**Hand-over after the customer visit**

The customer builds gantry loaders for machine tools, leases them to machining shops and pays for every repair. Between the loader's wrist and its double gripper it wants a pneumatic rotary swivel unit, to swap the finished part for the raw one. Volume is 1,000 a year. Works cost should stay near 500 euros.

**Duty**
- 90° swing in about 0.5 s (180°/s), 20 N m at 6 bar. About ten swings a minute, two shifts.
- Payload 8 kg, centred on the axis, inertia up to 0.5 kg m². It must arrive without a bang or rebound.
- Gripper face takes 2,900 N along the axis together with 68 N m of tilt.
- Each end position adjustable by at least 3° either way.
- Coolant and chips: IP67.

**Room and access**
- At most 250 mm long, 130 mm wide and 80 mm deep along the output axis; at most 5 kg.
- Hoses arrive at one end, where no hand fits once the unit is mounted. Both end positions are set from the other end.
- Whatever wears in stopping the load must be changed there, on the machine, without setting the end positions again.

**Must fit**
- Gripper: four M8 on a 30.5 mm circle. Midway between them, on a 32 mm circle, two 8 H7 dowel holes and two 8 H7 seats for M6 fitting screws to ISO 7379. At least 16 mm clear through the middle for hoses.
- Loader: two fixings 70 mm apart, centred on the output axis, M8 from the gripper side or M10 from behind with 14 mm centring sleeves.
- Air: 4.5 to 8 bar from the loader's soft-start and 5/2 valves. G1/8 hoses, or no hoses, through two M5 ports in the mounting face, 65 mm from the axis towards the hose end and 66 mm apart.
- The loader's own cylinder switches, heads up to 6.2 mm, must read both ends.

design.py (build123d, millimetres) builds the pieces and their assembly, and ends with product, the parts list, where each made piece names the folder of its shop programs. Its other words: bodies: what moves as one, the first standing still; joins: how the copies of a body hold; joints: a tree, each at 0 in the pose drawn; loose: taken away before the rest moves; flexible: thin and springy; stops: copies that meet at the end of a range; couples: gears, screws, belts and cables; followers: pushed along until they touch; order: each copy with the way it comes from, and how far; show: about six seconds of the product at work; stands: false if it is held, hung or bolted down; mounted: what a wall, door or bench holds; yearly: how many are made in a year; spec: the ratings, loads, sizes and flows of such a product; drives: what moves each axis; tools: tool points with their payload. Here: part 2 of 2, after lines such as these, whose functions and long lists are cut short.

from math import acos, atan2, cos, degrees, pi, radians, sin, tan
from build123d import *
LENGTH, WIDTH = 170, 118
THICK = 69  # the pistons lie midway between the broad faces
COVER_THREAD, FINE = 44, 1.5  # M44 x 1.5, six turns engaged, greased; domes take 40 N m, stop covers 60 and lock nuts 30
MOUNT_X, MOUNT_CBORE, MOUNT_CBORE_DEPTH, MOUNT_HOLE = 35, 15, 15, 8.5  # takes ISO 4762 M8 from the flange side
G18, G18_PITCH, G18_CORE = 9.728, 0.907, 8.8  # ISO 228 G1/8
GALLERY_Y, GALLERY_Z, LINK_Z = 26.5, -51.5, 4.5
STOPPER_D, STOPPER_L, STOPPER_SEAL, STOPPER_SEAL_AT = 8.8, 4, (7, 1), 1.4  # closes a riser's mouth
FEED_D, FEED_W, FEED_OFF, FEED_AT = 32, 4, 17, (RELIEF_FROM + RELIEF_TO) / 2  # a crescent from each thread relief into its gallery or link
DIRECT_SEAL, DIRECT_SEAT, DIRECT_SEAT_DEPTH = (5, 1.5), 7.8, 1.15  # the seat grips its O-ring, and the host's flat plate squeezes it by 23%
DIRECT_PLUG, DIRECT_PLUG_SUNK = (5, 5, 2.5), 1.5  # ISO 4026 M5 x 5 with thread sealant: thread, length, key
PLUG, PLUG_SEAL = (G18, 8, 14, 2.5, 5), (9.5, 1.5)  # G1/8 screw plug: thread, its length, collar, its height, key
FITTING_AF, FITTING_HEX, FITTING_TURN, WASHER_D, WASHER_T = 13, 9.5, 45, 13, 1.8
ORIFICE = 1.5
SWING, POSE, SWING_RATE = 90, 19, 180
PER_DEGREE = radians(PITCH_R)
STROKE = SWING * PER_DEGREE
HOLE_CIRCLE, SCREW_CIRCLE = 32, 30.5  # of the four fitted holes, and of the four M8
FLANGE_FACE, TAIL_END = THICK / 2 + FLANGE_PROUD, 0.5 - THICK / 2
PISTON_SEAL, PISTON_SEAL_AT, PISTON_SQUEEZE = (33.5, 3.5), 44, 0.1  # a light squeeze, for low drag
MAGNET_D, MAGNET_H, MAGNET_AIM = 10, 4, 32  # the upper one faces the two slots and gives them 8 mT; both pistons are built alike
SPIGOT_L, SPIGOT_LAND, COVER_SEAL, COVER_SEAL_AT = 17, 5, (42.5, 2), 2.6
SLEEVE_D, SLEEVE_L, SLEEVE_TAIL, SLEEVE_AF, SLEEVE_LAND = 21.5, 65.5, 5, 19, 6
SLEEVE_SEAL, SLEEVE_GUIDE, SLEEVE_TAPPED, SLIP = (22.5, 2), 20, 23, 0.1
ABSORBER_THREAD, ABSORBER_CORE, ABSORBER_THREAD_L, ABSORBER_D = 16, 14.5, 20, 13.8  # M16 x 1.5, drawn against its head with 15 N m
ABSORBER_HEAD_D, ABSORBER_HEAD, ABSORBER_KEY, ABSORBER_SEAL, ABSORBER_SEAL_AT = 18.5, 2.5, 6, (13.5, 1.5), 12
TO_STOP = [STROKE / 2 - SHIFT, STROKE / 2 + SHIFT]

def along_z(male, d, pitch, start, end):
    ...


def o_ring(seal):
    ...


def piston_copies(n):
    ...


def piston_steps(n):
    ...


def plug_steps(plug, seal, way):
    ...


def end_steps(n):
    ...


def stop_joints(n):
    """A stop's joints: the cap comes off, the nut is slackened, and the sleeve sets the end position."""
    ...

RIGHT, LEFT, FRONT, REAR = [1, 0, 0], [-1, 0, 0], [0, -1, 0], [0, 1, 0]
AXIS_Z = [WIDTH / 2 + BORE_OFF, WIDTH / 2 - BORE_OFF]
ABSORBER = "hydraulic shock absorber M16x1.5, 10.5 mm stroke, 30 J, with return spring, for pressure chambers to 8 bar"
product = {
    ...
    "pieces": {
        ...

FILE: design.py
        "Piston seal": o_ring(PISTON_SEAL),
        "Cover seal": o_ring(COVER_SEAL),
        "Sleeve seal": o_ring(SLEEVE_SEAL),
        "Absorber seal": o_ring(ABSORBER_SEAL),
        "Magnet": {"bought": f"MAGNET {MAGNET_D}x{MAGNET_H}"},
        "Absorber": {"bought": ABSORBER, "material": "steel", "finish": "blackened steel", "grams": 62, "threads": [along_z(True, ABSORBER_THREAD, FINE, SLEEVE_L, SLEEVE_L - ABSORBER_THREAD_L)]},
        "Absorber rod": {"bought": ABSORBER, "material": "steel", "finish": "chrome", "grams": 4},
        "Sealing ring": {"bought": "sealing ring G1/8, polyamide", "material": "PA6", "finish": "black plastic", "grams": 0.1},
        "Screw plug": {"bought": "screw plug G1/8 for O-ring", "material": "steel", "finish": "zinc steel", "grams": 7, "threads": [along_z(True, G18, G18_PITCH, 0, -PLUG[1])]},
        "Plug seal": o_ring(PLUG_SEAL),
        "Direct port plug": {"bought": f"ISO4026 M{DIRECT_PLUG[0]}x{DIRECT_PLUG[1]}"},
        "Direct port seal": o_ring(DIRECT_SEAL),
        "Passage seal": o_ring(STOPPER_SEAL),
    },
    "bodies": {
        "housing": ["Housing-1"],
        "pinion": ["Pinion-1", "Front bearing inner ring-1", "Rear bearing inner ring-1", "Bearing nut-1"],
        **{f"piston {n}": piston_copies(n) for n in (1, 2)},
        **{f"sleeve {n}": [f"Stop sleeve-{n}", f"Sleeve seal-{n}", f"Absorber seal-{n}", f"Absorber-{n}"] for n in (1, 2)},
        **{f"{body} {n}": [f"{piece}-{n}"] for body, piece in (("rod", "Absorber rod"), ("nut", "Lock nut"), ("cap", "Cap"), ("centring", "Centring sleeve")) for n in (1, 2)},
    },
    "joins": [
        *[[copy, "Housing-1", "press"] for copy in ("Front bearing outer ring-1", "Rear bearing outer ring-1", "Flange seal-1", "Tail seal-1", "Direct port seal-1", "Direct port seal-2")],
        *[[f"{piece}-{n}", f"Rack piston-{n}", "press"] for piece in ("Strike insert", "Magnet carrier") for n in (1, 2)],
        ["Bearing nut-1", "Pinion-1", "glue"],  # medium threadlocker, which also seals the thread; it lets go at 26 N m
        *[[f"Magnet-{n}", f"Rack piston-{n}", "magnet"] for n in (1, 2)],
        *[[f"Passage plug-{n}", "Housing-1", "press"] for n in (1, 2)],
        *[[copy, "Housing-1", "glue"] for copy in ("Cover disc-1", "Cover disc-2", "Cover disc-3", "Nameplate-1")],
    ],
    "joints": [
        {"name": "swivel", "type": "hinge", "on": "housing", "moves": "pinion", "at": [0, 0, WIDTH / 2], "axis": FRONT, "range": [-POSE, SWING - POSE]},
        *[{"name": f"stroke {n}", "type": "slide", "on": "housing", "moves": f"piston {n}", "at": [0, 0, AXIS_Z[n - 1]], "axis": RIGHT, "range": [TO_STOP[n - 1] - STROKE, TO_STOP[n - 1]]} for n in (1, 2)],
        *stop_joints(1), *stop_joints(2),
        *[{"name": f"centring {n}", "type": "slide", "on": "housing", "moves": f"centring {n}", "at": [s * MOUNT_X, THICK / 2, WIDTH / 2], "axis": REAR, "range": [0, 10], "loose": True} for n, s in ((1, -1), (2, 1))],
    ],
    "couples": [{"follows": f"stroke {n}", "drive": "swivel", "ratio": s * PER_DEGREE, "between": [f"Rack piston-{n}", "Pinion-1"]} for n, s in ((1, -1), (2, 1))],
    # Each absorber's own spring returns its rod. At an end one piston stands on its sleeve, and the other holds the flange there with 12 N m, free of play.
    "followers": [{"joint": f"absorber {n}", "between": [f"Absorber rod-{n}", f"Strike insert-{n}"], "toward": -1} for n in (1, 2)],
    "stops": [{"joint": "swivel", "at": at, "between": [f"Strike insert-{n}", f"Stop sleeve-{n}"]} for n, at in ((1, -POSE), (2, SWING - POSE))],
    # Supply: air at 6 bar (4.5 to 8) from the host's soft-start and 5/2 valves, through the two throttle fittings or the two hose-free ports; no electrics.
    # The host's switches read the piston magnets.
    # One valve works both pistons, which drive the one output axis: 2 x 754 N on a pitch radius of 16.5 mm give 24.9 N m, 20 N m after seals and teeth (26.5 at 8 bar).
    "drives": [{"joint": "swivel", "by": ["Housing-1", "Rack piston-1"], "rated": 20, "peak": 26.5, "speed": SWING_RATE}],  # Rack piston-2 gives half of it
    "tools": [{"on": "Pinion-1", "at": [0, -FLANGE_FACE, WIDTH / 2], "payload_kg": 8}],  # a double gripper with parts, balanced about the axis
    "order": [
        {"put": ["Housing-1"]},
        *[step for n in (1, 2) for step in plug_steps(f"Passage plug-{n}", f"Passage seal-{n}", [0, 0, -1])],
        *[step for n, way in enumerate((RIGHT, RIGHT, RIGHT, LEFT), 1) for step in plug_steps(f"Screw plug-{n}", f"Plug seal-{n}", way)],
        {"put": ["Direct port plug-1", "Direct port plug-2"], "from": REAR, "travel": 12},
        {"put": ["Front bearing inner ring-1", "Front bearing outer ring-1"], "from": FRONT, "travel": 20},
        {"put": ["Flange seal-1"], "from": FRONT, "travel": 12},
        # The greased pistons go in against the timing gauge, which stands in both mouths at the domed end and sets their depth and roll.
        *piston_steps(1), *piston_steps(2),
        # The pinion is held by its dowel holes at the gauge's angle. Its teeth mesh 10 mm before its journal enters, so a wrong tooth is seen and undone without force.
        {"put": ["Pinion-1"], "from": FRONT, "travel": 75},
        {"put": ["Rear bearing inner ring-1", "Rear bearing outer ring-1"], "from": REAR, "travel": 25},
        {"put": ["Bearing nut-1"], "from": REAR, "travel": 15},  # 1.5 N m give 300 N of preload
        {"put": ["Tail seal-1"], "from": REAR, "travel": 12},
        *end_steps(1), *end_steps(2),
        *[step for n in (1, 2) for step in plug_steps(f"Throttle fitting-{n}", f"Sealing ring-{n}", LEFT)],
        {"put": ["Direct port seal-1", "Direct port seal-2"], "from": REAR, "travel": 10},
        {"put": ["Centring sleeve-1", "Centring sleeve-2"], "from": REAR, "travel": 10},
        {"put": ["Cover disc-1", "Cover disc-2", "Cover disc-3"], "from": FRONT, "travel": 10},
        {"put": ["Nameplate-1"], "from": [0, 0, 1], "travel": 10},
    ],
    "show": [{"move": {"swivel": at}, "seconds": seconds} for at, seconds in ((-POSE, 0.7), (SWING - POSE, 1.2), (-POSE, 1.2), (SWING - POSE, 1.2), (-POSE, 1.2), (0, 0.5))],
    "stands": False,
    "mounted": ["Housing-1"],
    "spec": {
        "grams": 4200,
        "ip": 67,
        "mates": [["Throttle fitting-1", "G1/8"], ["Throttle fitting-2", "G1/8"], *[["Pinion-1", f"PCD {d}"] for d in (HOLE_CIRCLE, SCREW_CIRCLE)], ["Housing-1", "M10"]],
        "flows": [{"of": "air", "bar": 6, "in": [-LENGTH / 2 - WASHER_T - FITTING_HEX + 2, y, WIDTH / 2 + GALLERY_Z], "out": [end * (LENGTH / 2 - FEED_AT), 15, z], "bore": ORIFICE}
                  for y, chambers in ((-GALLERY_Y, zip((1, -1), AXIS_Z)), (GALLERY_Y, zip((-1, 1), AXIS_Z))) for end, z in chambers],
        "work": [{"drive": "stroke 2", "by": "fluid", "out": "swivel", "travel": SWING, "newtons": 20000, "rated": 1508}],  # 754 N on each of the two pistons
        "loads": [{"on": "Pinion-1", "newtons": 2900, "way": REAR, "at": [0, -FLANGE_FACE, WIDTH / 2]},
                  {"on": "Pinion-1", "newtons": 680, "way": [0, 0, -1], "at": [0, -FLANGE_FACE - 100, WIDTH / 2]},  # 68 N m of tilt
                  {"joint": "swivel", "newton_metres": 26.5}, {"in": "Housing-1", "bar": 8}],
    },
}
